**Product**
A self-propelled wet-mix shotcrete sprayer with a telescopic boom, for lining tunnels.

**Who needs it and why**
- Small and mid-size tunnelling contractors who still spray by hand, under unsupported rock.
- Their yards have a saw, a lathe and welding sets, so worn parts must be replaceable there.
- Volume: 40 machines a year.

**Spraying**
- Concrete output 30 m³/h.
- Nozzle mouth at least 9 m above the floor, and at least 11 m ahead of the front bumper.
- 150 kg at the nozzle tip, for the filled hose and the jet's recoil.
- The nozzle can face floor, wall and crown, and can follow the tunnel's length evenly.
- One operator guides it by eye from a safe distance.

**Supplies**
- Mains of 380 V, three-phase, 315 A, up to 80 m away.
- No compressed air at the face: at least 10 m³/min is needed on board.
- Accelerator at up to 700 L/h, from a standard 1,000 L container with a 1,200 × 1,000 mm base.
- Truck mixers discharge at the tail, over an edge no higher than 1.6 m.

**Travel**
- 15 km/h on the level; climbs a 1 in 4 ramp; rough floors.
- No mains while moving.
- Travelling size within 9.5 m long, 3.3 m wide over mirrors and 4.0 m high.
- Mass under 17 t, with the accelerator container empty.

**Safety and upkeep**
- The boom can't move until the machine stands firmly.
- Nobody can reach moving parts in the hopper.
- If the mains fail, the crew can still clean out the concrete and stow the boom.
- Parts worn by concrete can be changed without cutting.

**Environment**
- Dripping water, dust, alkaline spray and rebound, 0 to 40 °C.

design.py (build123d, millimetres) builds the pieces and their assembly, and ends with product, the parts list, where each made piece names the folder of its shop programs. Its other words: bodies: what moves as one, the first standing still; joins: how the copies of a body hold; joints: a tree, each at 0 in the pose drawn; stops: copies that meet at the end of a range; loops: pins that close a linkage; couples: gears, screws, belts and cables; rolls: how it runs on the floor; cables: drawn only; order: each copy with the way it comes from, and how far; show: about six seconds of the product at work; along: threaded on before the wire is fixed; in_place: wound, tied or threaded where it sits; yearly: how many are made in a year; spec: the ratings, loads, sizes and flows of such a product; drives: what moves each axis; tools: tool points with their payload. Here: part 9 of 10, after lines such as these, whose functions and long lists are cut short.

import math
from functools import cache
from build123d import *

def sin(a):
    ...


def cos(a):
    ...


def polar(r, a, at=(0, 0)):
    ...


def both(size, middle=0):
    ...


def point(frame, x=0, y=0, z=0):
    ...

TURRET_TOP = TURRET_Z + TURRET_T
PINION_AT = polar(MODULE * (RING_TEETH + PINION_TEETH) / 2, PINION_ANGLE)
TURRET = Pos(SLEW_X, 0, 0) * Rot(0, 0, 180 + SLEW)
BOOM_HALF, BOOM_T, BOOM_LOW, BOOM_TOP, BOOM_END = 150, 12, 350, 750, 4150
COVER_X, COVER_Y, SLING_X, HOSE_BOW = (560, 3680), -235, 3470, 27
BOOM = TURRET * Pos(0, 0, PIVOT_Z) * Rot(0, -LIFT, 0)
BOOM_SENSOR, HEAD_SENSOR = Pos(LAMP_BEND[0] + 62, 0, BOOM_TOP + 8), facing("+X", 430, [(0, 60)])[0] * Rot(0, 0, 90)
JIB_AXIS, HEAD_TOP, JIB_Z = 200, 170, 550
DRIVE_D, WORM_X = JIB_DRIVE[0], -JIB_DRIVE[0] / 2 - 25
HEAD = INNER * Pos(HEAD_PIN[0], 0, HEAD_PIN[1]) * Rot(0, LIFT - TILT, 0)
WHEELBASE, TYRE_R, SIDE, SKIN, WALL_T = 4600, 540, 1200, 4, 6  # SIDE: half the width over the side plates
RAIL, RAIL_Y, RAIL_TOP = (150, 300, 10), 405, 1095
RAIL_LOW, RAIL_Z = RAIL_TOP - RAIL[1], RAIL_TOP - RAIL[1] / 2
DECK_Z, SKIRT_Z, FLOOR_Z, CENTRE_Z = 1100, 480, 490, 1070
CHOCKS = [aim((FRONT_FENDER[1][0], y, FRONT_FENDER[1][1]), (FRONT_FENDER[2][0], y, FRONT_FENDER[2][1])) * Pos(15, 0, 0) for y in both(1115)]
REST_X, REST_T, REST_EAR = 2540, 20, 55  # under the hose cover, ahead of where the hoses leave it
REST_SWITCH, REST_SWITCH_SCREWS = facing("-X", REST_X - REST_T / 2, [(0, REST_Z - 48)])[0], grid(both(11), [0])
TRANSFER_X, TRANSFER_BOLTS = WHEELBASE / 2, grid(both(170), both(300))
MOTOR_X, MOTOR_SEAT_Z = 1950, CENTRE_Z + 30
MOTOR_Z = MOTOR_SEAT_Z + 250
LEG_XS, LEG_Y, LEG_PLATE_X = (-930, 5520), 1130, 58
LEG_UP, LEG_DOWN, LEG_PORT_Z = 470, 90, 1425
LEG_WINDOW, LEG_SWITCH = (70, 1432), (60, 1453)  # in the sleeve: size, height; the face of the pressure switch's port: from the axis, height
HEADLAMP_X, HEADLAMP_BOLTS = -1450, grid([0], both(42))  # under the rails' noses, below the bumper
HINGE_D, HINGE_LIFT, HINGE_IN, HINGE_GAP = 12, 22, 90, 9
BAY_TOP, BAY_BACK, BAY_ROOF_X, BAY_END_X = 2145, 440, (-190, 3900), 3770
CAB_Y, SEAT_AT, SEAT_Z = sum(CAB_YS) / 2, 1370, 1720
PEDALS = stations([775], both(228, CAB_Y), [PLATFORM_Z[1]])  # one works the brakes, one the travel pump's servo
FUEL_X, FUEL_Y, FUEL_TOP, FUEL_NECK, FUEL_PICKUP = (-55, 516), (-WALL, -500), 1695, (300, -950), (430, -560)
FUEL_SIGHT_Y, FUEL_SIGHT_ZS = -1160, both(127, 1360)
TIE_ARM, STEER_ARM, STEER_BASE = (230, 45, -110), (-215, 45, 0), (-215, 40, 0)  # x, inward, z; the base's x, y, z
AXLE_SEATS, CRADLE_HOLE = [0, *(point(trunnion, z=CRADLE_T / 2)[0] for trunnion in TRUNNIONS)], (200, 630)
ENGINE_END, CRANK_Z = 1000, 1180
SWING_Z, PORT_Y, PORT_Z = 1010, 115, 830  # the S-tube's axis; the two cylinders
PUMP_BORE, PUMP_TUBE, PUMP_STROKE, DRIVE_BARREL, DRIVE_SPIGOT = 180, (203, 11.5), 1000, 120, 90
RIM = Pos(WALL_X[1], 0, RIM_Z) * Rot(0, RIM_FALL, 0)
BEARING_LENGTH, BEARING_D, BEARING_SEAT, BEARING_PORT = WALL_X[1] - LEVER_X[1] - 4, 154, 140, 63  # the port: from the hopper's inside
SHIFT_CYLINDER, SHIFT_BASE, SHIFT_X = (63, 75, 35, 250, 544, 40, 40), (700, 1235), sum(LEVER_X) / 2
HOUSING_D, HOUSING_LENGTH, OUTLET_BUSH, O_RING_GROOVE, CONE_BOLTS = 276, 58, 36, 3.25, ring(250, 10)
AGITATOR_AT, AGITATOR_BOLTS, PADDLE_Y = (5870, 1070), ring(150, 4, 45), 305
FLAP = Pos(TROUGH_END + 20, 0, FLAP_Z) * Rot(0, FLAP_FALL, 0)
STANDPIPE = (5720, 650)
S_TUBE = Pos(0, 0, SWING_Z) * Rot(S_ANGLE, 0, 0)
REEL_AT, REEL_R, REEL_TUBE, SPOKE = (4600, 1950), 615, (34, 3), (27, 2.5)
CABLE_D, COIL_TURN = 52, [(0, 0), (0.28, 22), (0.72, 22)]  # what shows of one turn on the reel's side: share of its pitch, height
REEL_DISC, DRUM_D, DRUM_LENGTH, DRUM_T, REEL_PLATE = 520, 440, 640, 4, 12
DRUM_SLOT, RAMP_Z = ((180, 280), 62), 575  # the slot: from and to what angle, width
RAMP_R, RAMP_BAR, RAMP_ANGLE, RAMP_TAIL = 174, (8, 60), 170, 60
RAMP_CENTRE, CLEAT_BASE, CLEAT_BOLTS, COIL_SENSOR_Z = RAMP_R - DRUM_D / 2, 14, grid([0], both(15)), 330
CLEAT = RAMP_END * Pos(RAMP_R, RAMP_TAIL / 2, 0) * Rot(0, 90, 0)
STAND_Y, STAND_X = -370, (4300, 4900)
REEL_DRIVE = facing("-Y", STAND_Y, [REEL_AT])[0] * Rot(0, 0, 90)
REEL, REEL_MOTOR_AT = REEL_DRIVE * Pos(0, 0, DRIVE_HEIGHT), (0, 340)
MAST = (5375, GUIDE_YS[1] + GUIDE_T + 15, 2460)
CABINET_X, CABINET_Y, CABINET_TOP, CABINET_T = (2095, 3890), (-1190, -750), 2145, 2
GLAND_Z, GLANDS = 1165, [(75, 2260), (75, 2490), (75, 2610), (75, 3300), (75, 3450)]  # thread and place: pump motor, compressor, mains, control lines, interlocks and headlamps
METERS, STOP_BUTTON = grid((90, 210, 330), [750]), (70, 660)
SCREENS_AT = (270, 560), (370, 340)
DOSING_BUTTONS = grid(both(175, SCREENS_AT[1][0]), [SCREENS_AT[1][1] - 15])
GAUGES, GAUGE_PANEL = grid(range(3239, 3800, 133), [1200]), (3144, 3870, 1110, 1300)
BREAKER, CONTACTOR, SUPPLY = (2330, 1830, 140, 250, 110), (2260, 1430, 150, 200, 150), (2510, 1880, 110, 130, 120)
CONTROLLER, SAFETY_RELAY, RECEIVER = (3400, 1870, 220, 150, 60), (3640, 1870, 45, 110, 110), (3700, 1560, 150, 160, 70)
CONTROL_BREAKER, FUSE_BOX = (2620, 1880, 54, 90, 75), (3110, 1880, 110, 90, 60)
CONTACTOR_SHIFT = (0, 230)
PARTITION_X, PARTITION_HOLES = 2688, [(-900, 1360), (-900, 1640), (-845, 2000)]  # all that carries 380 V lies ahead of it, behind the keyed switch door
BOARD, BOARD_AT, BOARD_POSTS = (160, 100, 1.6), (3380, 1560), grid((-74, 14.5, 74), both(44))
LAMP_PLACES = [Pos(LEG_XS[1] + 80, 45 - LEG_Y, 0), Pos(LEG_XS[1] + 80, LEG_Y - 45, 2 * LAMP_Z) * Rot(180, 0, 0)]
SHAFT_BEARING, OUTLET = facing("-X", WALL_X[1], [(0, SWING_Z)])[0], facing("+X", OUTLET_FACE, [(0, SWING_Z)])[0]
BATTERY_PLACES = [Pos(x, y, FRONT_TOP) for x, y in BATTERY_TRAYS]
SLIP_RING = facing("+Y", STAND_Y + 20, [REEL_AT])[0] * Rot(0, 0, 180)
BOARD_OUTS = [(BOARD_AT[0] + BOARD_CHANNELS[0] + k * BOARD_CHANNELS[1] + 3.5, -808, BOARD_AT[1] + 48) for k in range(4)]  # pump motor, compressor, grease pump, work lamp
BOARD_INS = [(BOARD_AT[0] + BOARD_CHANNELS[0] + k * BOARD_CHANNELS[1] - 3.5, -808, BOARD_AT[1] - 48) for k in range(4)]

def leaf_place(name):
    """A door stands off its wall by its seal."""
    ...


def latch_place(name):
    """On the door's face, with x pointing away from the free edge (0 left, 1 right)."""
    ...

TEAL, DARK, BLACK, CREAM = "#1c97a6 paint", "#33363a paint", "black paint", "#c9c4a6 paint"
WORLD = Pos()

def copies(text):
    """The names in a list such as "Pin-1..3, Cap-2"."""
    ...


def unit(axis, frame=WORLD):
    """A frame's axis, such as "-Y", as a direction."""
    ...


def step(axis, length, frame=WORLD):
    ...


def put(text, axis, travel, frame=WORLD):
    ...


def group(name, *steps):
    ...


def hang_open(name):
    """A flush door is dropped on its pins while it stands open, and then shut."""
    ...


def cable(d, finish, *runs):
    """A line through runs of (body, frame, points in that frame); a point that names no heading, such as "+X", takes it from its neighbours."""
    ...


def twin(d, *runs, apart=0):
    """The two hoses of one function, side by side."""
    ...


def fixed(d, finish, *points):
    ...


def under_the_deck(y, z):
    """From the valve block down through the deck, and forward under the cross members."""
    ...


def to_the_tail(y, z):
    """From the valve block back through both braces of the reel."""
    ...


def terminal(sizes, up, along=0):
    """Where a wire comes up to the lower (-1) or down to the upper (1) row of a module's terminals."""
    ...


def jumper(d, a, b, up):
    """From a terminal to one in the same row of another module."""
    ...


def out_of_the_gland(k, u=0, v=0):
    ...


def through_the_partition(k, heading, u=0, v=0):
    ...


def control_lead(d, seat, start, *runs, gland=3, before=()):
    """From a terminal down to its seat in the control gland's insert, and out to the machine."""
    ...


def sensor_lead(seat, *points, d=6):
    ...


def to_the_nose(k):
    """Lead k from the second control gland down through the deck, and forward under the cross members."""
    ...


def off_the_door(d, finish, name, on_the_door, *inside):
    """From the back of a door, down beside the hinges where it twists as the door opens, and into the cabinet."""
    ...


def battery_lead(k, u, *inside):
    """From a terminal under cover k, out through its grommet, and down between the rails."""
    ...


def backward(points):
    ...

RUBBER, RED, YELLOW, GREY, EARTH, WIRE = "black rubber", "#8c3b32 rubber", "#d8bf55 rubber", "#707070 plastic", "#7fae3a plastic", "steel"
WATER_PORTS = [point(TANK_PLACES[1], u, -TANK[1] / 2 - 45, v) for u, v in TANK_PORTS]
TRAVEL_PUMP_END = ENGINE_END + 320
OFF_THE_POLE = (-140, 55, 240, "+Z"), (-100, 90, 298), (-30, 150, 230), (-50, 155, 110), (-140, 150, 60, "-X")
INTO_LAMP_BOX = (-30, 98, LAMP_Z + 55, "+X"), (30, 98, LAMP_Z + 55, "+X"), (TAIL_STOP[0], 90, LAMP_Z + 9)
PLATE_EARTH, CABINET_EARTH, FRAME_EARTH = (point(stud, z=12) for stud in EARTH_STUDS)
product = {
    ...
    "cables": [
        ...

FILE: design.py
        *(hose for side in (-1, 1) for hose in twin(14, ("frame", WORLD, *under_the_deck(-230, 715 + 8 * side), (-700, side * 330 - 100, 720), (-790, side * 700, 760), (-780, side * 1050, 1080), (-770, side * LEG_Y, 1330), (LEG_XS[0] + 80, side * LEG_Y, LEG_PORT_Z, "-X"), (LEG_XS[0] + 48, side * LEG_Y, LEG_PORT_Z)))),
        *(hose for side in (-1, 1) for hose in twin(14, ("frame", WORLD, *to_the_tail(-150 + 20 * side, 1170), (5150, side * 100 - 100, 1150), (5290, side * 600, 1150), (5300, side * 1000, 1250), (5340, side * LEG_Y, 1400), (LEG_XS[1] - 80, side * LEG_Y, LEG_PORT_Z, "+X"), (LEG_XS[1] - 48, side * LEG_Y, LEG_PORT_Z)))),
        *(hose for k, side in enumerate((1, -1)) for hose in twin(20, ("frame", WORLD, *to_the_tail(-150 + 50 * side, 1215), (5250, side * 250 - 100, 1300), (5420, side * 480, 1380)), (f"shift barrel {k + 1}", WORLD, (SHIFT_X, side * 540, 1340), (SHIFT_X, side * 550, 1270)))),
        *twin(20, ("frame", WORLD, *to_the_tail(-210, 1260), (5250, -450, 1420), (5500, -780, 1480), (5750, -760, 1350), (AGITATOR_AT[0], -680, AGITATOR_AT[1] + 90))),
        *twin(20, ("frame", WORLD, *to_the_tail(-100, 1260), (5250, -20, 1500), (5400, 0, 1950), (5600, 0, 2090)), ("grille", WORLD, (5790, 0, 1930)), ("grille", RIM, (150, 0, 225)), apart=60),
        *twin(16, ("frame", WORLD, (3605, -60, 1240), (3800, -150, 1300), (4120, -220, 1560), (*point(REEL_DRIVE, -45, REEL_MOTOR_AT[1], -160), "+Z"))),
        *(fixed(14, RUBBER, *under_the_deck(y, 690)[:4], (300, y, 690, "-X"), (STEER_BASE[0], end, TYRE_R + 38, "-Z")) for y, end in ((-220, -60), (-240, -260))),
        *(fixed(14, RUBBER, (3395, y / 3, 1150, "-X"), (3230, y, 1000, "-Z"), (3400, y, 640, "+X"), (AXLE_SEATS[1], CRADLE_HOLE[0] + y - 230, CRADLE_HOLE[1], "+X"), (4600, y, 700, "+X"), (WHEELBASE - STEER_BASE[0], end, TYRE_R + 38, "-Z")) for y, end in ((220, 60), (240, 260))),
        *twin(14, ("frame", WORLD, *under_the_deck(-230, 640)[:3], (3080, -420, 640), (2830, -700, 600), (2800, -845, 600, "-Y"))),
        *twin(14, ("frame", WORLD, (3395, 60, 1110, "-X"), (3200, 230, 980), (3190, 330, 700), (3196, 640, 640), (3208, 840, 640, "+Y"), (3160, 900, 640, "-X"))),
        *twin(14, ("frame", WORLD, (TRAVEL_PUMP_END, -20, CRANK_Z, "+X"), (1400, -200, 1140), (1380, -440, 1130), (1200, -480, 1130, "-X"), (740, -480, 1135, "-X"), (625, -680, 1150), (610, CAB_Y, 1330, "+Z"), (678, CAB_Y, 1450))),
        *twin(14, ("frame", WORLD, (678, CAB_Y + 80, 1420, "-X"), (605, CAB_Y + 80, 1330, "-Z"), (630, -660, 1175), (760, -480, 1160, "+X"), (3000, -480, 1115, "+X"), (3170, -350, 1115), (3290, -110, 1115), (3395, -60, 1115, "+X"))),
        # The brake valve: its supply from the travel pump's gear pump, and a circuit to each axle.
        *(cable(12, RUBBER, ("frame", PEDALS[0], (-45, u, 30, "-X"), (-125, u + 20, 10)), ("frame", WORLD, (600, -900 + u, 1290), (625, -660, 1195 + u), (760, -500, 1190 + u, "+X"), (1250, -490, 1190 + u, "+X"), *end)) for u, *end in (
            (-14, (1400, -260, 1180), (1400, -70, 1200), (TRAVEL_PUMP_END, -30, CRANK_Z + 25, "-X")),
            (0, (1370, -400, 1180), (1365, -280, 1000, "-Z"), (1200, -285, 720), (300, -290, 660, "-X"), (60, -290, TYRE_R + 48)),
            (14, (1380, -400, 1195), (1380, -260, 1000, "-Z"), (1600, -290, 700), (3400, -290, 660, "+X"), (AXLE_SEATS[1], -CRADLE_HOLE[0], CRADLE_HOLE[1], "+X"), (WHEELBASE - 60, -230, TYRE_R + 48)))),
        # Fuel, washing water, the compressor's cooler, grease and the gauges.
        # The wash line to the hopper: its standpipe, and the coiled hose beside the agitator's bearing.
        fixed(18, RUBBER, (2860, -900, FLOOR_Z + 110, "+X"), (2930, -700, 700), (3300, -330, 620), (3700, 240, 600, "+X"), (AXLE_SEATS[1], CRADLE_HOLE[0] - 10, CRADLE_HOLE[1] - 12, "+X"), (4700, 250, 690), (5150, 300, 730), (5380, 420, 640), (5578, 560, 535), (5690, 640, 680), (5715, 650, 950), (*STANDPIPE, 1270, "+Z")),
        fixed(34, TEAL, (*STANDPIPE, 1270, "+Z"), (*STANDPIPE, 1520, "+Z"), (STANDPIPE[0], 545, 1625, "-Y"), (STANDPIPE[0], 500, 1590)),
        fixed(22, "#b9b48a rubber", (*STANDPIPE, 1280, "+X"), *((AGITATOR_AT[0] + 170 * sin(a), 600 - a / 14, AGITATOR_AT[1] + 170 * cos(a)) for a in range(0, 1081, 60))),
        # The crimped ends of the hoses, in a row at each end of the boom's cover.
        *(cable(44, "zinc steel", ("boom", BOOM, (x, -192, BOOM_TOP - 50 - 52 * k, "+X"), (x + 45, -192, BOOM_TOP - 50 - 52 * k, "+X"))) for k in range(7) for x in (COVER_X[0] - 45, COVER_X[1])),
        *twin(10, ("frame", WORLD, (*FUEL_PICKUP, FUEL_TOP + 30, "+Z"), (430, -500, 1790), (440, -430, 1700, "-Z"), (620, -420, 1260), (1250, -420, 1200, "+X"), (1385, -330, 1220), (1250, -270, 1260, "-X"), (760, -260, 1300), (600, -188, 1300, "+Y")), apart=10),
        *(fixed(32, RUBBER, (*port, "+Y"), (port[0] + 130, -360, port[2], "+X"), (x - 180, -360, port[2], "+X"), (x, -560, port[2], "-Y"), (x, -830, port[2], "-Y")) for port, x in zip(WATER_PORTS, (2570, 2650))),
        *(fixed(36, RUBBER, (1000, 820, z, "-X"), (610, 1000, z, "-X")) for z in (1490, 1630)),
        *(fixed(6, RUBBER, (3480 + u, 956, 550, "-Y"), (3520 + u, 500, 600), (3650, 295 + u, 740), (3850, 295 + u, 860, "+X"), (5300, 295 + u, 860, "+X"), *end) for u, end in (
            (-4, [(5520, 220, 960), (*point(SHAFT_BEARING, BEARING_D / 2 + 20, 0, BEARING_PORT), "-Y")]),
            (4, [(5450, 300, 760), (5625, 440, 700, "+X"), (6280, 440, 930), (6335, 340, 990), (*point(OUTLET, HOUSING_D / 2 + 20, 0, OUTLET_BUSH / 2), "-Y")]))),
        *(fixed(5, RUBBER, (x, CABINET_Y[0] + 28, z, "+Y"), (x, -1138, 1160, "-Z"), (x, -1138, 1080, "-Z"), (3300 + 8 * k, -750, 900), (3260 + 8 * k, -420, 750, "+Y"), (3255 + 8 * k, -235, 900, "+Z"),
                (3265 + 8 * k, -200, 1090), (3395, -125, 1100 + 8 * k, "+X")) for k, (x, z) in enumerate(GAUGES)),
        # Mains, and the earth of doors, cabinet and frame.
        cable(50, YELLOW, ("reel", WORLD, (REEL_AT[0] + 390, -900, REEL_AT[1] + 355)), ("frame", WORLD, (5160, -900, 2080), (5275, -900, 1860), (5365, -900, 1680), (5366, -900, 1500, "-Z"))),
        cable(50, YELLOW, ("reel", REEL, *((*polar(RAMP_R + CABLE_D / 2 + lift, DRUM_SLOT[0][0] + a, (RAMP_CENTRE, 0)), RAMP_Z) for a, lift in ((0, 0), (45, 0), (90, 0), (135, 6)))),
            ("reel", REEL * CLEAT, *((0, v, CLEAT_BASE + CABLE_D / 2, "+Y") for v in both(25))), ("reel", REEL, (90, 130, 500), (-40, 120, 360), (-40, 20, 200), (0, 0, 40, "-Z"), (0, 0, -40, "-Z"))),
        cable(4, GREY, ("reel", REEL, (0, DRUM_D / 2 - DRUM_T - 30, COIL_SENSOR_Z, "-Y"), (20, 150, 270), (15, 50, 130), (0, 27.5, 40, "-Z"), (0, 27.5, -40, "-Z"))),
        fixed(50, RUBBER, (REEL_AT[0], -200, REEL_AT[1] - 92), (4580, -170, 1560), (4450, -150, 1360), (STAND_X[0], -150, 1330, "-X"), (4000, -330, 1280), (3600, -480, 1230), (2960, -490, 1200, "-X"), *backward(out_of_the_gland(2)),
              (2560, -990, 1230), (2420, -1020, 1440), (BREAKER[0], -870, 1705)),
        *(fixed(30, RUBBER, (*terminal(BREAKER, 1, along), "+Z"), (BREAKER[0] + 70 * along, -980, 2090, "-Y"), (BREAKER[0] + 70 * along, -1110, 1950, "-Z"), (CONTACTOR[0] + u, -1000, 1730), (CONTACTOR[0] + u, -870, 1530, "-Z"))
          for along, u in zip(both(0.5), CONTACTOR_SHIFT)),
        fixed(36, RUBBER, (GLANDS[0][1], -880, 1330, "-Z"), *out_of_the_gland(0), (2220, -480, 1250), (2050, -330, 1540), (MOTOR_X, -110, MOTOR_Z + 290)),
        fixed(40, RUBBER, (GLANDS[1][1], -880, 1330, "-Z"), *out_of_the_gland(1), (2330, -500, 1150), (2000, -400, 1135), (1550, -360, 1140), (1395, -150, 1200), (1400, 250, 1260), (1430, BAY_BACK, 1270), (1400, 620, 1230), (1385, 700, 1130)),
        fixed(12, RUBBER, (1250, 760, 1120, "-X"), (700, 700, 1250), (360, 700, 1400), (240, 780, 1420, "+Y")),
        jumper(10, terminal(BREAKER, 1, 0.9), terminal(CONTROL_BREAKER, 1), 1),
        jumper(6, terminal(SUPPLY, -1), terminal(CONTROL_BREAKER, -1), -1),
        fixed(12, EARTH, (2560, -990, 1230), through_the_partition(0, "+X", -8), PLATE_EARTH),
        fixed(12, EARTH, CABINET_EARTH, (3080, -660, 1250), FRAME_EARTH),
        *(off_the_door(5, EARTH, name, [(u, 2 * HINGE_IN, -12, "+Y"), (u, 440, -50, "+Y"), ((u + near) / 2, 470, -33)], (x, -980, 1300), through_the_partition(0, "+X", 8) if x < PARTITION_X else (2800, -900, 1360), PLATE_EARTH)
          for name, u, near, x in (("switch", 70, 32, 2380), ("screen", 354, 392, 2960), ("dosing", 600, 638, 3500))),
        # 24 V: the batteries, the cabinet, its doors, and the machine.
        cable(14, RED, ("frame", BATTERY_PLACES[0], (140, 55, 240, "+Z"), (135, -20, 298, "-Y"), (110, -140, 230), (30, -160, 80, "-Z"))),
        fixed(14, RED, *battery_lead(0, 10, (-52, -160, 50, "-X"), (-150, -140, 90), (-205, -40, 170), (-160, 125, 210), (-50, 160, 150), (-130, 160, 60, "-X")), (-200, 0, 1000), (0, 260, 1070, "+X"), (450, 270, 1150), (600, 250, 1230, "+X")),
        fixed(14, RUBBER, *battery_lead(0, -10, *OFF_THE_POLE), *backward(battery_lead(1, -10, (140, 55, 240, "+Z"), (100, 100, 298), (20, 160, 230), (-120, 145, 70)))),
        fixed(14, RUBBER, *battery_lead(1, 10, *OFF_THE_POLE), (100, 220, 940), (300, 138, 940, "-Y")),
        control_lead(8, 8, terminal(FUSE_BOX, -1, -0.6), ("frame", WORLD, (3270, -400, 1160), (3230, -265, 1060), (3150, -280, 900), (2950, -280, 770, "-X"), (400, -250, 765, "-X"), (-200, -240, 790),
                                                          *backward(battery_lead(0, 0, (52, -160, 50, "+X"), (195, -120, 60), (205, 60, 60), (100, 150, 45))))),
        jumper(8, terminal(SUPPLY, 1), terminal(FUSE_BOX, 1, -0.6), 1),
        jumper(8, terminal(FUSE_BOX, 1, 0.6), terminal(CONTROLLER, 1, -0.6), 1),
        jumper(8, terminal(CONTROLLER, 1, 0.6), terminal(SAFETY_RELAY, 1), 1),
        fixed(10, GREY, (*terminal(SAFETY_RELAY, -1, -0.6), "-Z"), (3560, -880, 1650), (3420, -870, 1450), (BOARD_AT[0] - 54, -815, 1460), (BOARD_AT[0] - 54, -808, 1508)),
        *(fixed(6, GREY, (*terminal(CONTROLLER, -1, 0.2), "-Z"), (3490, -850, 1680), (3490, -850, 1490), (x + 30, -825, 1465), (x, y, z, "+Z")) for x, y, z in BOARD_INS),
        fixed(10, GREY, (*BOARD_OUTS[1], "+Z"), (3320, -830, 1660), (2900, -900, 1640), through_the_partition(1, "-X", 8, -6), (CONTACTOR[0] + 280, -870, 1530)),
        fixed(10, GREY, (*BOARD_OUTS[0], "+Z"), (3270, -820, 1675), (2900, -915, 1650), through_the_partition(1, "-X", -8, -6), (2420, -915, 1610), (CONTACTOR[0] + 50, -870, 1530)),
        fixed(10, GREY, (*terminal(RECEIVER, 1), "+Z"), (3640, -860, 1730), (3520, -860, 1740), (*terminal(CONTROLLER, -1, 0.8), "+Z")),
        off_the_door(10, GREY, "switch", [(u, v, -43) for k, v in enumerate((750, 670, 590, 510)) for u in (90, 420)[::(-1) ** k]], (2500, -1060, 1500), through_the_partition(1, "+X", 0, 9), (3100, -950, 1700), (*terminal(CONTROLLER, -1, -0.8), "+Z")),
        off_the_door(8, GREY, "screen", [(*STOP_BUTTON, -45, "-Z"), (200, 660, -70), (380, 600, -45)], (3150, -960, 1400), (3560, -930, 1700), (*terminal(SAFETY_RELAY, -1), "+Z")),
        off_the_door(8, GREY, "screen", [*((*at, -41) for at in METERS), (390, 660, -30)], (3100, -950, 1450), (*terminal(CONTROLLER, -1, -0.6), "+Z")),
        *(off_the_door(8, GREY, name, [(u, v, -32, "-Z"), (u + 50, v + 30, -75), *up], (x, -930, 1560), (*terminal(CONTROLLER, -1, along), "+Z"))
          for name, (u, v), up, x, along in zip(("screen", "dosing"), SCREENS_AT, ([(385, 540, -45)], [(520, 500, -50), (600, 510, -30)]), (3180, 3680), (-0.4, 0.6))),
        control_lead(16, 0, terminal(CONTROLLER, -1), ("frame", WORLD, (3420, -450, 1230), (3430, -190, 1220))),
        control_lead(10, 1, terminal(CONTROLLER, -1, -0.2), ("frame", WORLD, (3330, -450, 1230), (3330, 200, 1400), (3500, 400, 1700), (3800, 250, 1750), (4200, 60, 1750), (5100, -100, 1800), (5330, -540, 1900), (MAST[0], MAST[1] + 28, 2200, "+Z"), (MAST[0], MAST[1] + 28, MAST[2]))),
        control_lead(8, 2, terminal(FUSE_BOX, -1, 0.6), ("frame", WORLD, (3290, -400, 1160), (3260, -280, 1000, "-Z"), (3255, -295, 800), (3240, -400, 740), (3210, -740, 770), (3190, -850, FLOOR_Z + 190, "-Z"))),
        control_lead(8, 3, (BOARD_OUTS[2][0], -865, BOARD_OUTS[2][2]), ("frame", WORLD, (3290, -300, 1180), (3290, 240, 1050), (3295, 290, 780), (3320, 500, 680), (3440, 968, 560)),
                     before=[(*BOARD_OUTS[2], "+Z"), (BOARD_OUTS[2][0], -836, 1640, "-Y")]),
        fixed(6, GREY, (*BOARD_OUTS[3], "+Z"), (*terminal(CONTROLLER, -1, 0.3), "+Z")),  # the work lamp's cores join the lead to the valves here

        control_lead(10, 4, terminal(CONTROLLER, -1, 0.4), ("frame", WORLD, (3150, -560, 1130), (2700, -460, 1110, "-X"), (760, -465, 1112, "-X"), (635, -660, 1140), (625, CAB_Y + 50, 1330, "+Z"), (678, CAB_Y + 50, 1480))),
        control_lead(8, 5, terminal(CONTROLLER, -1, 0.1), ("frame", WORLD, (3250, -350, 1150), (3150, -PORT_Y, 1000), (3120, -PORT_Y, PORT_Z + DRIVE_BARREL / 2, "-Z"))),
        *(cable(10, RUBBER, ("frame", PEDALS[1], (-45, u, 30, "-X"), (-125, u, 10)), ("frame", WORLD, (620, -580 + u, 1300), (760, -470, 1225 + u, "+X"), (1250, -470, 1225 + u, "+X"), (1420, -260, 1225 + u),
                (1420, -70, 1230 + u), (TRAVEL_PUMP_END, -30, CRANK_Z + 45 + u, "-X"))) for u in both(7)),
        fixed(8, GREY, *((3120, y, PORT_Z + DRIVE_BARREL / 2, h) if y else (3120, 0, 980) for y, h in ((-PORT_Y, "+Z"), (0, ""), (PORT_Y, "-Z")))),
        control_lead(10, 6, terminal(SAFETY_RELAY, -1, 0.6), ("frame", WORLD, (3500, -420, 1160), *to_the_tail(-190, 1180)[1:], (5150, -330, 1180), (5330, -800, 1330)), ("frame", LAMP_PLACES[0], *INTO_LAMP_BOX)),
        cable(10, GREY, ("frame", LAMP_PLACES[0], *backward(INTO_LAMP_BOX)), ("frame", WORLD, (5340, -780, 1340), (5300, 0, 1250), (5340, 780, 1300)), ("frame", LAMP_PLACES[1], *INTO_LAMP_BOX)),
        control_lead(8, 7, terminal(CONTROLLER, -1, -0.1), ("frame", WORLD, (3500, -400, 1150), *to_the_tail(-110, 1180)[1:], (5250, 100, 1200), (5420, 500, 1400), (5570, 540, 1490)), ("frame", RIM, (192, 550, 17, "-Y"))),
        cable(10, RUBBER, ("turret", TURRET, (-110, -380, 2150), (-150, -380, 2400)), ("boom", BOOM, (-210, -290, 450), (-200, -270, 810), (22, -150, 891))),
        # The legs' pressure switches, the headlamps, the reel's limit switch with the coil's sensor, and the rest's switch.
        *(sensor_lead(k + 1, *to_the_nose(k), (-720, side * 300 - 100, 690), (-765, side * 700, 745), (-760, side * 1020, 1080), (-760, side * 1100, 1380), (LEG_XS[0] + LEG_SWITCH[0] + 50, side * LEG_Y, LEG_SWITCH[1], "-X")) for k, side in enumerate((-1, 1))),
        *(sensor_lead(k + 3, *to_the_nose(k + 2), (LEG_XS[0] + 110, side * 50, 775, "-X"), (LEG_XS[0] - 110, side * 50, 775, "-X"), (HEADLAMP_X + 30, side * RAIL_Y, RAIL_LOW - 52, "-X")) for k, side in enumerate((-1, 1))),
        *(sensor_lead(k + 5, (3560, -420, 1190), *to_the_tail(-150 + 8 * side, 1195)[1:], (5150, side * 100 - 100, 1185), (5270, side * 600, 1185), (5280, side * 1000, 1290), (5330, side * 1110, 1435),
            (LEG_XS[1] - LEG_SWITCH[0] - 50, side * LEG_Y, LEG_SWITCH[1], "+X")) for k, side in enumerate((-1, 1))),
        sensor_lead(7, (3600, -420, 1220), (4050, -150, 1330), (STAND_X[0], -90, 1320, "+X"), (4520, -60, 1560), (*point(SLIP_RING, 0, -45, 305), "+Z"), d=10),
        sensor_lead(8, (3380, -560, 1260), (2750, -520, 1300), (REST_X - 20, -490, 1380), (REST_X - 20, -420, 1520, "+Z"), (REST_X - 16, -370, 1800), (REST_X - 16, -230, 2220), (REST_X - 25, -70, 2340), (*point(REST_SWITCH, -20, -35, 22), "+Y")),
        # The engine's harness, the parking brake's release line, and the leads of the flow meter and of the compressor's switches
        sensor_lead(0, (3330, -590, 1340), (2750, -560, 1360, "-X"), (2250, -440, 1330), (1550, -330, 1330, "-X"), (1390, -150, 1370), (1230, 0, 1370, "-X"), (1150, 0, CRANK_Z + 95, "-Z"), d=12),
        fixed(12, RUBBER, (1190, -62, CRANK_Z - 50, "-Y"), (1220, -140, 1020, "-Z"), (1360, -90, 810), (1600, -60, 750, "+X"), (TRANSFER_X - 110, -60, 750, "+X")),
        fixed(6, GREY, (3395, 85, 1140, "-X"), (3170, 215, 1010), (3150, 330, 720), (3150, 640, 700, "+Y"), (3100, 850, FLOOR_Z + 150, "+Y")),
        fixed(6, GREY, (3430, 190, 1220, "+Y"), (3300, 330, 1380), (3000, 400, 1440), (2820, 480, 1450, "-X"), (2500, 480, 1480, "-X"), (2220, 500, 1550), (2150, 600, 1560, "+Y")),
        cable(12, "clear", ("frame", WORLD, (FUEL_X[0], FUEL_SIGHT_Y, FUEL_SIGHT_ZS[0], "-X"), *((FUEL_X[0] - 36, FUEL_SIGHT_Y, z, "+Z") for z in (FUEL_SIGHT_ZS[0] + 36, FUEL_SIGHT_ZS[1] - 36)), (FUEL_X[0], FUEL_SIGHT_Y, FUEL_SIGHT_ZS[1], "+X"))),
        # The dosing door's two buttons are inputs of its screen.
        *(cable(5, GREY, ("dosing door", leaf_place("dosing"), (u, v, -40, "-Z"), ((u + SCREENS_AT[1][0]) / 2, v, -75), (SCREENS_AT[1][0] + (u - SCREENS_AT[1][0]) / 8, v, -32, "+Z"))) for u, v in DOSING_BUTTONS),
        # Both tilt sensors and both limit switches, on the valve bank's bus.
        cable(8, GREY, ("turret", TURRET, (-124, -350, 2150, "+Z"), (-160, -350, 2400)), ("boom", BOOM, (-20, -250, 420), (100, -240, 740), (190, -130, 815), (*point(BOOM_SENSOR, z=28), "-Z"))),
        cable(8, GREY, ("boom", BOOM, (*point(BOOM_SENSOR, 22, 0, 16), "+X"), (330, -120, 800), (430, -215, 740), (COVER_X[0], -222, 690, "+X"), (COVER_X[1], -222, 690, "+X"), (3920, -225, 560)),
              ("boom", TURRET, (3230, -235, 4150)), ("inner boom", TURRET, (3400, -250, 3780), (3880, -250, 3680), (4470, -220, 4440)), ("head", HEAD, (480, -150, -380), (520, -30, -60), (*point(HEAD_SENSOR, z=28), "-X"))),
        cable(8, GREY, ("head", HEAD, (*point(HEAD_SENSOR, 0, -23, 16), "+Y"), (440, 150, 70), (250, 310, 110), (0, 310, 200), (JIB_AXIS + WORM_X, 250, HEAD_TOP + 70, "-Y"))),
        cable(8, GREY, ("turret", TURRET, (-124, -300, 2150, "+Z"), (-200, -290, 2240), (-480, -120, 2180), (-530, 150, 2080), (PINION_AT[0] - 35, PINION_AT[1] + 100, TURRET_TOP + 185, "+X"))),
    ],
    "order": [
        {"put": copies("Main rail-1")},
        put("Main rail-2", "+Z", 20),
        put("Cross member-1..2", "+Z", 260),
        put("Cross member-3", "-X", 150),
        put("Cross member-4", "+Z", 260),
        put("Cross member-5..6", "+Z", 180),
        put("Axle pad-1..6", "-Z", 20),
        put("Bearer plate-1..4", "+Z", 140),
        put("Transfer bearer-1", "-Z", 70),
        put("Pump saddle-1", "+Z", 450),
        put("Centre deck-1", "+Z", 60),
        put("Motor bar-1..2", "+Z", 20),
        put("Tail plate-1..2", "+X", 20),
        put("Leg beam-1..2", "-Z", 300),
        put("Leg gusset-1", "+Y", 20),
        put("Leg gusset-2", "-Y", 30),
        put("Leg gusset-3", "+Y", 110),
        put("Leg gusset-4", "-Y", 120),
        put("Leg sleeve-1", "-Y", 30),
        put("Leg sleeve-2, Leg sleeve-4", "+Y", 20),
        put("Leg sleeve-3", "-Y", 20),
        put("Leg collar-1..4", "-Z", 80),
        put("Leg cap-1..4", "+Z", 20),
        put("Nose deck-1", "+Z", 500),
        put("Bumper-1", "-X", 650),
        put("Pedestal half-1", "+Z", 20),
        put("Pedestal half-2", "+Z", 650),
        put("Pedestal top-1", "+Z", 20),
        put("Slew stop-1", "+Z", 20),
        put("Front fender-1", "-Y", 600),
        put("Front fender-2", "+Y", 600),
        put("Rear fender-1", "-Y", 80),
        put("Rear fender-2", "+Y", 80),
        put("Bulkhead-1..2", "-Y", 30),
        put("Bulkhead-3..4", "+Y", 20),
        put("Left floor-1", "-Z", 30),
        put("Right floor-1", "-Z", 30),
        put("Tank shelf-1", "+Z", 20),
        put("Front arch-1", "-Y", 20),
        put("Front arch-2", "+Y", 20),
        put("Rear arch-1", "-Y", 20),
        put("Rear arch-2", "+Y", 20),
        group("skirt",
              {"put": copies("Left skirt-1")},
              put("Door stop-1..7", "+Y", 20),
              put("Hinge pin half-1..4", "-Y", 20)),
        put("@skirt", "-Y", 30),
        put("Right wall-1", "+Y", 30),
        put("Bay post-1", "+Z", 1700),
        group("oil tank",
              {"put": copies("Oil tank floor-1")},
              put("Oil tank shell-1", "+Z", 20),
              put("Bulkhead-5", "+X", 350),
              put("Oil tank end-1", "-X", 40),
              put("Oil tank end-2", "+X", 40),
              put("Filler-1", "+Z", 20),
              put("Gauge plate-1, Drain plug-1", "+Y", 20),
              put("Suction valve-1, Tip boss-5", "-Y", 20)),
        put("@oil tank", "+Z", 20),
        put("Bolt M10x25-1..4", "+Z", 50),
        {"put": copies("Lock nut M10-1, Lock nut M10-3"), "path": [step("-Z", 25), step("+Y", 800)]},
        {"put": copies("Lock nut M10-2, Lock nut M10-4"), "path": [step("-Z", 25), step("+Y", 100)]},
        put("Roof ledge-1", "+Z", 30),
        put("Water tank-1", "+Z", 20),
        put("Bolt M10x20-1..4", "+Z", 40),
        put("Cross member-7", "+Z", 100),
        put("Left deck-1", "+Z", 190),
        put("Filler-2", "+Z", 20),
        put("Pipe bracket-1..4", "+Y", 20),
        put("Bearer plate-7, Pipe bracket-5", "+Y", 20),
        put("Pipe bracket-6", "+Z", 20),
        put("Wheel chock-1..2", "+Z", 20, CHOCKS[0]),
        put("Bearer plate-5", "-Y", 160),
        put("Bearer plate-6", "+Y", 160),
        put("Handle-1..2", "-X", 20),
        put("Boom rest-1", "+Z", 20),
        put("Reel stand-1", "+Z", 20),
        put("Reel brace-1..2", "+Z", 1150),
        put("Tote tray-1", "+Z", 500),
        put("Tote corner-1..4", "+Z", 20),
        put("Battery tray-1..2", "+Z", 20),
        put("Front post-1..2", "+Z", 100),
        put("Rear post-1..2", "+Z", 20),
        put("Cab sill-1", "-Y", 90),
        put("Dash panel-1", "+Z", 1100),
        put("Platform post-1", "+Z", 20),
        group("seat platform",
              {"put": copies("Platform top-1")},
              put("Platform apron-1", "-Z", 20),
              put("Platform apron-2", "-Y", 300),
              put("Seat base-1", "+Z", 20)),
        put("@seat platform", "+Z", 170),
        put("Screen post-1..2", "+Z", 40),
        put("Canopy roof-1", "+Z", 80),
        put("Canopy rib-1..3", "+Y", 750),
        put("Canopy side-1", "-Y", 20),
        put("Canopy side-2", "+Y", 20),
        put("Screw tab-1..4", "-Y", 20),
        group("fuel tank",
              {"put": copies("Fuel tank floor-1")},
              put("Fuel tank wrap-1", "+Z", 540),
              put("Filler-3", "+Z", 20),
              put("Fuel pickup-1", "+Z", 550)),
        put("@fuel tank", "+Z", 20),
        put("Guide cheek-1", "-Y", 20),
        put("Guide tie-1", "+Y", 20),
        put("Guide cheek-2", "+Z", 400),
        put("Camera mast-1", "+Y", 20),
        put("Lamp back-1..2", "+X", 20),
        put("Lamp box-1..2", "+X", 20),
        put("Rinse box half-1", "+Z", 100),
        put("Rinse box half-2", "+Z", 400),
        put("Rinse box end-1", "+Y", 280),
        put("Step arm-1..2", "+X", 20),
        put("Left step-1", "-Z", 20),
        put("Step beam-1", "+X", 20),
        put("Step post-1..2", "-Z", 20),
        put("Round step-1", "-Z", 20),
        put("Hinge pin half-5..8", "+Y", 20),
        put("Earth stud-1", "+Z", 20),
        put("Compressor-1", "+Z", 1700),
        put("Bolt M20x60-1..4", "+Z", 1600),
        put("Nut M20-1..4", "-Z", 50),
        put("Air cooler-1", "+Z", 20),
        put("Bolt M10x25-5..9", "+Z", 950),
        put("Lock nut M10-5..9", "-Z", 750),
        group("bay roof",
              {"put": copies("Bay roof-1")},
              put("Bay front-1", "-X", 30),
              put("Bay end-1", "+X", 160)),
        put("@bay roof", "+Z", 1100),
        put("Bolt M8x16-1..7", "+Z", 40),
        {"put": copies("Pressure washer-1"), "path": [step("+Z", 115), step("-Y", 700)]},
        {"put": copies("Oil cooler-1"), "path": [step("+Z", 115), step("-Y", 700)]},
        {"put": copies("Dosing pump-1"), "path": [step("+Z", 115), step("+Y", 700)]},
        {"put": copies("Grease pump-1"), "path": [step("+Z", 115), step("+Y", 600)]},
        {"put": copies("Bolt M10x25-10, Bolt M10x25-12"), "path": [step("+Z", 200), step("-Y", 300)]},
        {"put": copies("Bolt M10x25-11"), "path": [step("+Z", 300), step("-Y", 500)]},
        {"put": copies("Bolt M10x25-13"), "path": [step("+Z", 200), step("-Y", 500)]},
        {"put": copies("Bolt M10x25-14, Bolt M10x25-16"), "path": [step("+Z", 200), step("-Y", 300)]},
        {"put": copies("Bolt M10x25-15, Bolt M10x25-17"), "path": [step("+Z", 200), step("-Y", 600)]},
        {"put": copies("Bolt M10x25-18, Bolt M10x25-20"), "path": [step("+Z", 300), step("+Y", 700)]},
        {"put": copies("Bolt M10x25-19, Bolt M10x25-21"), "path": [step("+Z", 115), step("+Y", 500)]},
        {"put": copies("Bolt M10x25-22, Bolt M10x25-24"), "path": [step("+Z", 450), step("+Y", 600)]},
        {"put": copies("Bolt M10x25-23, Bolt M10x25-25"), "path": [step("+Z", 115), step("+Y", 400)]},
        group("leg 1",
              {"put": copies("Leg foot-1")},
              put("Leg tube-1", "+Z", 50),
              put("Leg barrel-1, Leg rod-1", "+Z", 950),
              put("Sunk screw M12x45-1", "-Z", 50)),
        put("@leg 1", "-Z", 1100),
        group("leg 2",
              {"put": copies("Leg foot-2")},
              put("Leg tube-2", "+Z", 50),
              put("Leg barrel-2, Leg rod-2", "+Z", 950),
              put("Sunk screw M12x45-2", "-Z", 60)),
        put("@leg 2", "-Z", 1100),
        group("leg 3",
              {"put": copies("Leg foot-3")},
              put("Leg tube-3", "+Z", 50),
              put("Leg barrel-3, Leg rod-3", "+Z", 950),
              put("Sunk screw M12x45-3", "-Z", 50)),
        put("@leg 3", "-Z", 1100),
        group("leg 4",
              {"put": copies("Leg foot-4")},
              put("Leg tube-4", "+Z", 50),
              put("Leg barrel-4, Leg rod-4", "+Z", 950),
              put("Sunk screw M12x45-4", "-Z", 60)),
        put("@leg 4", "-Z", 1100),
        put("Cap screw M12x35-1..16", "+Z", 60),
        group("pump",
              {"put": copies("Hopper front-1")},
              put("Shaft bearing-1", "-X", 60),
              put("Shift clevis-1..2", "-X", 20),
              put("Pin keeper-1..2", "-X", 20),
              put("Hopper trough-1", "+X", 20),
              put("Hopper back-1", "+X", 20),
              put("Bend collar-1", "-Z", 20),
              put("Agitator pad-1", "-Y", 30),
              put("Agitator pad-2", "+Y", 30),
              put("Hopper side flare-1", "+Z", 350),
              put("Hopper side flare-2", "+Z", 350),
              put("Flat bar-1", "-Y", 100),
              put("Flat bar-2", "+Y", 100),
              put("Hopper back flare-1", "+X", 80),
              put("Hopper rim-1", "+Z", 30, RIM),
              put("Screw tab-5..10", "+Z", 30, RIM),
              put("Screw tab-11..16", "+Z", 30, RIM),
              put("Grille post-1..2", "+Z", 30, RIM),
              put("Splash hood-1", "+Z", 30),
              put("Splash cheek-1..2", "+Z", 550),
              put("Handle-3", "-Y", 20),
              put("Handle-4", "+Y", 20),
              put("Flap ledge-1", "+X", 50, FLAP),
              put("Shaft seal-1", "-X", 130),
              {"put": copies("Shaft bush-1"), "path": [step("-X", 115), step("+Z", 30), step("-X", 200), step("+Z", 1000)]},
              put("Grease union-1", "+Y", 30),
              put("Pump tie rod-1..4", "-X", 60),
              put("Cylinder O-ring-1..2", "-X", 1400),
              put("Concrete cylinder-1..2", "-X", 1400),
              group("water box",
                    {"put": copies("Water box rear-1")},
                    put("Water box trough-1", "-X", 20),
                    put("Water box web-1", "+Z", 260),
                    put("Water box front-1", "-X", 20),
                    put("Drain plug-2", "-Z", 20),
                    put("Cylinder O-ring-3..4", "+X", 40)),
              put("@water box", "-X", 100),
              {"put": copies("Nut M20-5, Nut M20-7"), "path": [step("-X", 30), step("+Z", 300)]},
              {"put": copies("Nut M20-6, Nut M20-8"), "path": [step("-X", 35), step("+Z", 100)]},
              put("Drive barrel-1, Drive rod-1", "-X", 400),
              put("Drive barrel-2, Drive rod-2", "-X", 1400),
              put("Bolt M20x60-5..12", "-X", 1250),
              put("Water box lid-1", "+Z", 40),
              put("Bolt M8x16-8..9", "+Z", 40),
              {"put": copies("Piston spacer-1"), "path": [step("+X", 1650), step("+Z", 900)]},
              {"put": copies("Piston spacer-2"), "path": [step("+X", 650), step("+Z", 900)]},
              put("Concrete piston-1", "+X", 2100),
              put("Concrete piston-2", "+X", 1100),
              group("spectacle plate",
                    {"put": copies("Spectacle plate-1")},
                    put("Carbide ring-1..2", "+X", 20)),
              put("@spectacle plate", "+Z", 850),
              put("Sunk screw M12x45-5..6, Sunk screw M12x45-10..11", "+X", 700),
              {"put": copies("Sunk screw M12x45-7..9, Sunk screw M12x45-12..14"), "path": [step("+X", 75), step("+Z", 900)]},
              group("S-tube",
                    {"put": copies("S-tube head-1")},
                    put("S-tube-1", "+X", 20),
                    put("Ring socket-1", "-X", 20),
                    put("S-tube shaft-1", "-X", 50),
                    put("S-tube gusset-1", "+Z", 230),
                    put("Outlet journal-1", "+X", 20),
                    put("Wear sleeve-1", "+X", 110),
                    put("Rubber spring-1", "-X", 50),
                    group("cutting ring",
                          {"put": copies("Cutting ring-1")},
                          put("Carbide ring-3", "-X", 20)),
                    put("@cutting ring", "-X", 30),
                    put("Bolt M8x16-59", "+Y", 30, S_TUBE)),
              put("@S-tube", "+X", 850),
              {"put": copies("Shift lever-1"), "path": [step("-X", 140), step("+Z", 600)]},
              {"put": copies("Lever spacer-1"), "path": [step("-X", 100), step("+Z", 600)]},
              group("front lever", {"put": copies("Shift lever-2")}, put("Pin keeper-3..4", "-X", 20)),
              {"put": ["@front lever"], "path": [step("-X", 60), step("+Z", 600)]},
              *(put(shim, "-X", 20) for shim in copies("Shaft shim-1..4")),
              put("Shaft cap-1", "-X", 30),
              put("Bolt M20x60-13", "-X", 90),
              {"put": copies("Bolt M20x60-14..15"), "path": [step("+Z", 65, S_TUBE), step("+Y", 60, S_TUBE), step("+Z", 400)]},
              put("Shift barrel-2, Shift rod-2", "+Z", 300),
              put("Shift barrel-1, Shift rod-1", "+Z", 300),
              put("Lever pin-1..2", "-X", 150),
              put("Small pin cap-1", "-X", 20),
              put("Sunk screw M12x45-15", "-X", 70),
              put("Eye pin 40-1..2", "-X", 270),
              put("Small pin cap-2..3", "+X", 20),
              put("Sunk screw M12x45-16..17", "+X", 60),
              group("outlet",
                    {"put": copies("Outlet cover-1")},
                    put("Outlet housing-1", "+X", 40),
                    put("Outlet rib-1", "+X", 80),
                    put("Outlet rib-2", "+Z", 40),
                    put("Outlet seal-1", "+X", 90),
                    put("Outlet bush-1", "+X", 80),
                    put("Grease union-2", "+Y", 30)),
              put("@outlet", "+X", 110),
              put("Bolt M16x45-1..10", "+X", 70),
              put("Outlet seal-2", "+X", 40),
              put("Outlet O-ring-1", "+X", 30),
              group("outlet cone",
                    {"put": copies("Outlet cone-1")},
                    put("Bend collar-2", "+X", 20)),
              put("@outlet cone", "+X", 100),
              put("Bolt M12x40-1..10", "+X", 60),
              put("Drain cap-1", "-Z", 20),
              put("Bend coupling-1", "-Y", 100),
              put("Bend coupling-2", "+Y", 100),
              put("Bolt M12x40-11", "-Y", 140),
              put("Bolt M12x40-12", "+Y", 140),
              group("paddle 1",
                    {"put": copies("Paddle hub-1")},
                    put("Paddle blade-1", "+X", 20),
                    put("Paddle blade-2", "-X", 20)),
              put("@paddle 1", "+Z", 500),
              group("paddle 2",
                    {"put": copies("Paddle hub-2")},
                    put("Paddle blade-3", "+X", 20),
                    put("Paddle blade-4", "-X", 20)),
              put("@paddle 2", "+Z", 500),
              put("Agitator shaft-1", "+Y", 950),
              put("Bolt M16x45-11..12", "+Z", 450),
              put("Agitator motor-1, Agitator motor sleeve-1", "-Y", 210),
              put("Agitator bearing-1", "+Y", 210),
              put("Cap screw M12x35-17..20", "-Y", 400),
              put("Cap screw M12x35-21..24", "+Y", 120),
              put("Rest pad-3..6", "+Z", 40, RIM),
              put("Grille switch-1", "+Z", 40, RIM),
              put("Pan screw M6x12-3..4", "+Z", 50, RIM),
              group("grille",
                    {"put": copies("Hopper grille-1")},
                    put("Grille rib-1..3", "-Z", 30, RIM),
                    put("Flat bar-3..4", "-Z", 60, RIM),
                    put("Grille lug-1..2, Handle-5..6", "+Z", 30, RIM)),
              put("@grille", "+Z", 550, RIM),
              {"put": copies("Grille latch-1, Grille latch bolt-1"), "path": [step("-Y", 40), step("+Z", 600, RIM)]},
              {"put": copies("Shoulder screw-1"), "path": [step("+Y", 50), step("+Z", 200, RIM)]},
              {"put": copies("Shoulder screw-2"), "path": [step("-Y", 50), step("+Z", 200, RIM)]},
              put("Skirt rubber-1..2", "+Z", 80, RIM),
              put("Skirt rubber-3..4", "+Z", 100, RIM),
              put("Skirt washer-1..12", "+Z", 80, RIM),
              {"put": copies("Bolt M8x16-10..12"), "path": [step("-Y", 25), step("+Z", 500, RIM)]},
              {"put": copies("Bolt M8x16-13..15"), "path": [step("+Y", 25), step("+Z", 500, RIM)]},
              {"put": copies("Bolt M8x16-16..21"), "path": [step("-X", 25, RIM), step("+Z", 500, RIM)]},
              put("Vibrator-1", "+Z", 30, RIM),
              put("Cap screw M12x35-25..28", "+Z", 240, RIM)),
        put("@pump", "+X", 3500),
        put("Bolt M20x60-16..17, Bolt M20x60-19..20", "+X", 80),
        {"put": copies("Bolt M20x60-18"), "path": [step("+X", 75), step("-Z", 900)]},
        put("Bolt M20x60-21", "+X", 400),
        put("Transfer box-1, Transfer output-1, Transfer input-1", "-Z", 20),
        put("Bolt M16x45-13..16", "-Z", 550),
        {"put": copies("Nut M20-9..10, Nut M20-13..14, Nut M20-17..18, Nut M20-21..22, Nut M20-25..26, Nut M20-29..30"), "path": [step("-X", 60), step("-Z", 450)]},
        {"put": copies("Nut M20-11..12, Nut M20-15..16, Nut M20-19..20, Nut M20-23..24, Nut M20-27..28, Nut M20-31..32"), "path": [step("+X", 60), step("-Z", 450)]},
        put("Axle housing-1, Axle pinion-1, Half shafts-1, Left knuckle-1, Right knuckle-1, Wheel hub-1..2, Tie rod-1, Steering barrel-1, "
            "Steering rod-1", "-Z", 350),
        group("rear axle",
              {"put": copies("Swing axle housing-1, Axle pinion-2, Half shafts-2, Left knuckle-2, Right knuckle-2, Wheel hub-3..4, Tie rod-2, Steering barrel-2, Steering rod-2")},
              group("front cradle",
                    {"put": copies("Axle cradle-1")},
                    put("Axle pad-7..8", "+Z", 20),
                    put("Trunnion bush-1", "+X", 80)),
              put("@front cradle", "-X", 250),
              group("rear cradle",
                    {"put": copies("Axle cradle-2")},
                    put("Axle pad-9..10", "+Z", 20),
                    put("Trunnion bush-2", "-X", 80)),
              put("@rear cradle", "+X", 250)),
        put("@rear axle", "-Z", 450),
        put("Bolt M20x60-22..37, Bolt M20x60-40..41, Bolt M20x60-44..45", "-Z", 450),
        {"put": copies("Bolt M20x60-38..39, Bolt M20x60-42..43"), "path": [step("-Z", 70), step("-X", 75), step("-Z", 400)]},
        put("Cardan shaft-1..2", "-Z", 280),
        {"put": copies("Cap screw M12x35-29..30"), "path": [step("+X", 45), step("+Z", 900)]},
        {"put": copies("Cap screw M12x35-31..32"), "path": [step("+X", 45), step("-Z", 600)]},
        {"put": copies("Cap screw M12x35-33..34"), "path": [step("-X", 45), step("+Z", 120), step("-X", 2400)]},
        {"put": copies("Cap screw M12x35-35..36"), "path": [step("-X", 45), step("-Z", 600)]},
        {"put": copies("Cap screw M12x35-37"), "path": [step("-X", 45), step("-Y", 1200)]},
        {"put": copies("Cap screw M12x35-38"), "path": [step("-X", 45), step("+Y", 1200)]},
        {"put": copies("Cap screw M12x35-39..40"), "path": [step("-X", 45), step("-Z", 600)]},
        {"put": copies("Cap screw M12x35-41"), "path": [step("+X", 45), step("+Z", 200), step("-Y", 1200)]},
        {"put": copies("Cap screw M12x35-42"), "path": [step("+X", 45), step("+Z", 200), step("-Y", 1300)]},
        {"put": copies("Cap screw M12x35-43..44"), "path": [step("+X", 45), step("-Z", 600)]},
        put("Rim-1, Tyre-1", "-Y", 450),
        put("Rim-2, Tyre-2", "+Y", 450),
        put("Rim-3, Tyre-3", "+Y", 450),
        put("Rim-4, Tyre-4", "-Y", 450),
        put("Nut M20-33..42, Nut M20-63..72", "-Y", 230),
        put("Nut M20-43..62", "+Y", 230),
        {"put": copies("Pump motor-1, Pump motor shaft-1"), "path": [step("-X", 700), step("+Z", 2000)]},
        {"put": copies("Bolt M20x60-46"), "path": [step("+Z", 65), step("-Y", 60), step("+Z", 900)]},
        {"put": copies("Bolt M20x60-47, Bolt M20x60-49"), "path": [step("+Z", 65), step("+Y", 100), step("+Z", 1100)]},
        {"put": copies("Bolt M20x60-48"), "path": [step("+Z", 65), step("-Y", 900)]},
        put("Diesel engine-1", "+Z", 500),
        {"put": copies("Bolt M16x45-17"), "path": [step("+Z", 45), step("+X", 200), step("-Z", 900)]},
        put("Bolt M16x45-18", "+Z", 900),
        {"put": copies("Bolt M16x45-19..20"), "path": [step("+Z", 45), step("+X", 120), step("-Z", 900)]},
        put("Pump valve block-1", "+Z", 20),
        put("Bolt M10x25-26..29", "+Z", 650),
        group("hood",
              {"put": copies("Engine hood-1")},
              put("Clinch nut M6-1..4", "+Y", 20),
              put("Hood grille-1", "-X", 30)),
        put("@hood", "+Z", 750),
        put("Bolt M8x16-22..25", "+Z", 900),
        group("hatch",
            {"put": copies("Hood hatch-1")},
            put("Handle-7", "-Y", 20)),
        {"put": ["@hatch"], "path": [step("-Y", 10), step("+Z", 650)]},
        {"put": copies("Pan screw M6x12-93..96"), "path": [step("-Y", 25), step("+Z", 650)]},
        put("Battery-1..2", "+Z", 20),
        put("Bolt M8x16-26..29", "+Z", 260),
        put("Battery fuse-1", "+Z", 20),
        put("Bolt M8x16-30..31", "+Z", 100),
        group("battery cover 1",
              {"put": copies("Battery cover-1")},
              put("Battery cover end-1", "-X", 30),
              put("Battery cover end-2", "+X", 30),
              {"put": copies("Grommet-1"), "from": unit("-X"), "travel": 20}),
        put("@battery cover 1", "+Z", 250),
        group("battery cover 2",
              {"put": copies("Battery cover-2")},
              put("Battery cover end-3", "-X", 30),
              put("Battery cover end-4", "+X", 30),
              {"put": copies("Grommet-2"), "from": unit("-X"), "travel": 20}),
        put("@battery cover 2", "+Z", 250),
        put("Pan screw M6x12-5..12", "+Z", 350),
        {"put": copies("Steering console-1, Steering wheel-1"), "path": [step("+Z", 360), step("+X", 250), step("-Y", 800)]},
        {"put": copies("Bolt M10x20-5"), "path": [step("+Z", 25), step("-Y", 300)]},
        {"put": copies("Bolt M10x20-7"), "path": [step("+Z", 25), step("+X", 22), step("-Y", 300)]},
        {"put": copies("Bolt M10x20-6"), "path": [step("+Z", 25), step("+X", 5000)]},
        {"put": copies("Bolt M10x20-8"), "path": [step("+Z", 25), step("+X", 4900)]},
        put("Seat-1", "-Y", 550),
        {"put": copies("Bolt M10x20-9, Bolt M10x20-11"), "path": [step("+Z", 25), step("-Y", 300)]},
        {"put": copies("Bolt M10x20-10, Bolt M10x20-12"), "path": [step("+Z", 25), step("+X", 900)]},
        put("Mirror-1..2", "-Y", 20),
        {"put": copies("Bolt M8x16-32, Bolt M8x16-34"), "path": [step("-Y", 25), step("-Z", 900)]},
        put("Bolt M8x16-33, Bolt M8x16-35", "-Y", 280),
        put("Extinguisher-1", "-X", 20),
        put("Bolt M8x16-36..37", "-X", 170),
        put("Tail lamp-1..2", "+X", 170),
        put("Pan screw M6x12-13..16", "+X", 170),
        {"put": copies("Stop button-1"), "path": [step("+Y", 115), step("+Z", 900)]},
        {"put": copies("Stop button-2"), "path": [step("-Y", 115), step("+Z", 900)]},
        {"put": copies("Panel nut-1"), "path": [step("-Y", 42), step("+X", 120)]},
        {"put": copies("Panel nut-2"), "path": [step("+Y", 42), step("+X", 120)]},
        group("cabinet",
              {"put": copies("Cabinet back-1")},
              put("Cabinet wall-1", "-X", 30),
              put("Cabinet wall-2", "+X", 30),
              group("mounting plate",
                    {"put": copies("Mounting plate-1")},
                    put("Clinch nut M6-5..22", "+Y", 30)),
              put("@mounting plate", "-Y", 450),
              put("Earth stud-2", "-Y", 450),
              put("Earth stud-3", "+Y", 20),
              put("Cabinet partition-1", "-Y", 480),
              put("Gauge shroud-1", "-Y", 120),
              put("Cabinet front-1", "-Y", 500),
              put("Cabinet eave-1", "+Z", 60),
              put("Gauge panel-1", "-Y", 20),
              put("Hinge pin half-9..14", "-Y", 20),
              put("Gland M75-1..2", "+Y", 40),
              {"put": copies("Gland nut M75-1..2"), "path": [step("-Y", 45), step("+Z", 60), step("-Y", 900)]},
              put("Gland M75-3..4", "+Y", 40),
              {"put": copies("Gland nut M75-3"), "path": [step("-Y", 100), [-60, 0, 100], step("-Y", 600)]},
              {"put": copies("Gland nut M75-4"), "path": [step("-Y", 45), step("+Z", 350), step("-Y", 900)]},
              put("Gland M75-5", "+Y", 40),
              {"put": copies("Gland nut M75-5"), "path": [step("-Y", 45), step("+Z", 350), step("-Y", 900)]},
              put("Board standoff-1..6", "-Y", 450),
              put("Relay board-1", "-Y", 450),
              put("Pan screw M3x6-1..6", "-Y", 450),
              {"put": copies("Grommet-3..5"), "path": [step("+X", 80), step("-Y", 500)]},
              put("Isolator handle-1", "-X", 200),
              {"put": copies("Panel nut-3"), "path": [step("+X", 180), step("-Y", 500)]},
              put("Panel button-1", "+X", 60),
              {"put": copies("Panel nut-4"), "path": [step("-X", 70), step("-Y", 500)]},
              put("Main breaker-1", "-Y", 450),
              put("Motor starter-1..2", "-Y", 450),
              put("Control breaker-1", "-Y", 450),
              put("Power supply-1", "-Y", 450),
              {"put": copies("Fuse box-1"), "path": [step("+X", 200), step("-Y", 500)]},
              put("Controller-1", "-Y", 450),
              put("Safety relay-1", "-Y", 450),
              put("Radio receiver-1", "-Y", 450),
              put("Pan screw M6x12-17..26, Pan screw M6x12-29..34", "-Y", 450),
              {"put": copies("Pan screw M6x12-27..28"), "path": [step("-Y", 25), step("+X", 120), step("-Y", 900)]},
              put("Pressure gauge-1..5", "-Y", 50),
              {"put": copies("Panel nut-5..9"), "path": [step("+Y", 35), step("-Z", 200)]}),
        {"put": ["@cabinet"], "path": [step("+Z", 20), step("-Y", 20), step("+X", 70), step("+Z", 1200)]},
        {"put": copies("Bolt M10x20-13"), "path": [step("+Z", 115), step("-Y", 400)]},
        {"put": copies("Bolt M10x20-14"), "path": [step("+Z", 115), step("-Y", 500)]},
        {"put": copies("Bolt M10x20-15, Bolt M10x20-17"), "path": [step("+Z", 300), step("-Y", 400)]},
        {"put": copies("Bolt M10x20-16, Bolt M10x20-18"), "path": [step("+Z", 300), step("-Y", 500)]},
        {"put": copies("Lock nut M10-10..11"), "path": [step("-Z", 70), step("-Y", 600)]},
        {"put": copies("Lock nut M10-12, Lock nut M10-14"), "path": [step("-Z", 75), step("-Y", 400)]},
        {"put": copies("Lock nut M10-13, Lock nut M10-15"), "path": [step("-Z", 75), step("-Y", 500)]},
        put("Cabinet seal-1", "-Y", 30),
        group("switch door",
              {"put": copies("Switch door-1")},
              put("Hinge door half-1..2", "-Y", 30),
              put("Earth stud-4", "+Y", 20),
              put("Clinch nut M6-23..24", "+Y", 30),
              put("Panel button-2..25", "-Y", 60),
              put("Panel nut-10..33", "+Y", 60)),
        {"put": ["@switch door"], "path": [[0, 0, HINGE_LIFT + 1], [0, -400, 0]]},
        {"put": copies("Cabinet latch-1, Paddle latch bolt-1"), "path": [step("+X", 30, latch_place("switch")), [0, -100, 0]]},
        put("Pan screw M6x12-35..36", "-Y", 30),
        group("screen door",
              {"put": copies("Screen door-1")},
              put("Hinge door half-3..4", "-Y", 30),
              put("Earth stud-5", "+Y", 20),
              put("Clinch nut M6-25..26", "+Y", 30),
              put("Panel meter-1..3", "-Y", 60),
              put("Panel nut-34..36", "+Y", 60),
              put("Stop button-3", "-Y", 70),
              put("Panel nut-37", "+Y", 70),
              put("Clinch nut M6-27..30", "+Y", 30)),
        {"put": ["@screen door"], "path": [[0, 0, HINGE_LIFT + 1], [0, -400, 0]]},
        {"put": copies("Cabinet latch-2, Paddle latch bolt-2"), "path": [step("+X", 30, latch_place("screen")), [0, -100, 0]]},
        put("Pan screw M6x12-41..42", "-Y", 30),
        put("Touch screen-1", "-Y", 60),
        put("Pan screw M6x12-37..40", "-Y", 30),
        group("dosing door",
              {"put": copies("Dosing door-1")},
              put("Hinge door half-5..6", "-Y", 30),
              put("Earth stud-6", "+Y", 20),
              put("Clinch nut M6-31..36", "+Y", 30),
              put("Touch screen-2", "-Y", 60),
              put("Panel button-26..27", "-Y", 60),
              put("Panel nut-38..39", "+Y", 60),
              put("Pan screw M6x12-43..46", "-Y", 30)),
        {"put": ["@dosing door"], "path": [[0, 0, HINGE_LIFT + 1], [0, -400, 0]]},
        {"put": copies("Cabinet latch-3, Paddle latch bolt-3"), "path": [step("+X", 30, latch_place("dosing")), [0, -100, 0]]},
        put("Pan screw M6x12-47..48", "-Y", 30),
        group("step door",
              {"put": copies("Step door-1")},
              put("Hinge door half-7..8", "-Y", 30),
              put("Clinch nut M6-37..38", "+Y", 30),
              put("Door buffer-1", "+Y", 30)),
        hang_open("step"),
        {"put": copies("Paddle latch-1, Paddle latch bolt-4"), "path": [step("+X", 30, latch_place("step")), [0, -100, 0]]},
        put("Pan screw M6x12-49..50", "-Y", 30),
        group("washer door",
              {"put": copies("Washer door-1")},
              put("Hinge door half-9..10", "-Y", 30),
              put("Clinch nut M6-39..40", "+Y", 30),
              put("Door buffer-2", "+Y", 30)),
        hang_open("washer"),
        {"put": copies("Paddle latch-2, Paddle latch bolt-5"), "path": [step("+X", 30, latch_place("washer")), [0, -100, 0]]},
        put("Pan screw M6x12-51..52", "-Y", 30),
        group("tool door",
              {"put": copies("Tool door-1")},
              put("Hinge door half-11..12", "+Y", 30),
              put("Clinch nut M6-41..42", "-Y", 30),
              put("Door buffer-3", "-Y", 30)),
        {"put": ["@tool door"], "path": [[0, 0, HINGE_LIFT + 1], [0, 400, 0]]},
        {"put": copies("Paddle latch-3, Paddle latch bolt-6"), "path": [step("+X", 30, latch_place("tool")), [0, 100, 0]]},
        put("Pan screw M6x12-53..54", "+Y", 30),
        group("grease door",
              {"put": copies("Grease door-1")},
              put("Hinge door half-13..14", "+Y", 30),
              put("Clinch nut M6-43..44", "-Y", 30),
              put("Door buffer-4", "-Y", 30)),
        {"put": ["@grease door"], "path": [[0, 0, HINGE_LIFT + 1], [0, 400, 0]]},
        {"put": copies("Paddle latch-4, Paddle latch bolt-7"), "path": [step("+X", 30, latch_place("grease")), [0, 100, 0]]},
        put("Pan screw M6x12-55..56", "+Y", 30),
        put("Level gauge-1", "+Y", 60),
        put("Banjo bolt-1..2", "+Y", 80),
        put("Thermometer-1", "+Y", 140),
        put("Skirt panel-1..2", "-Y", 20),
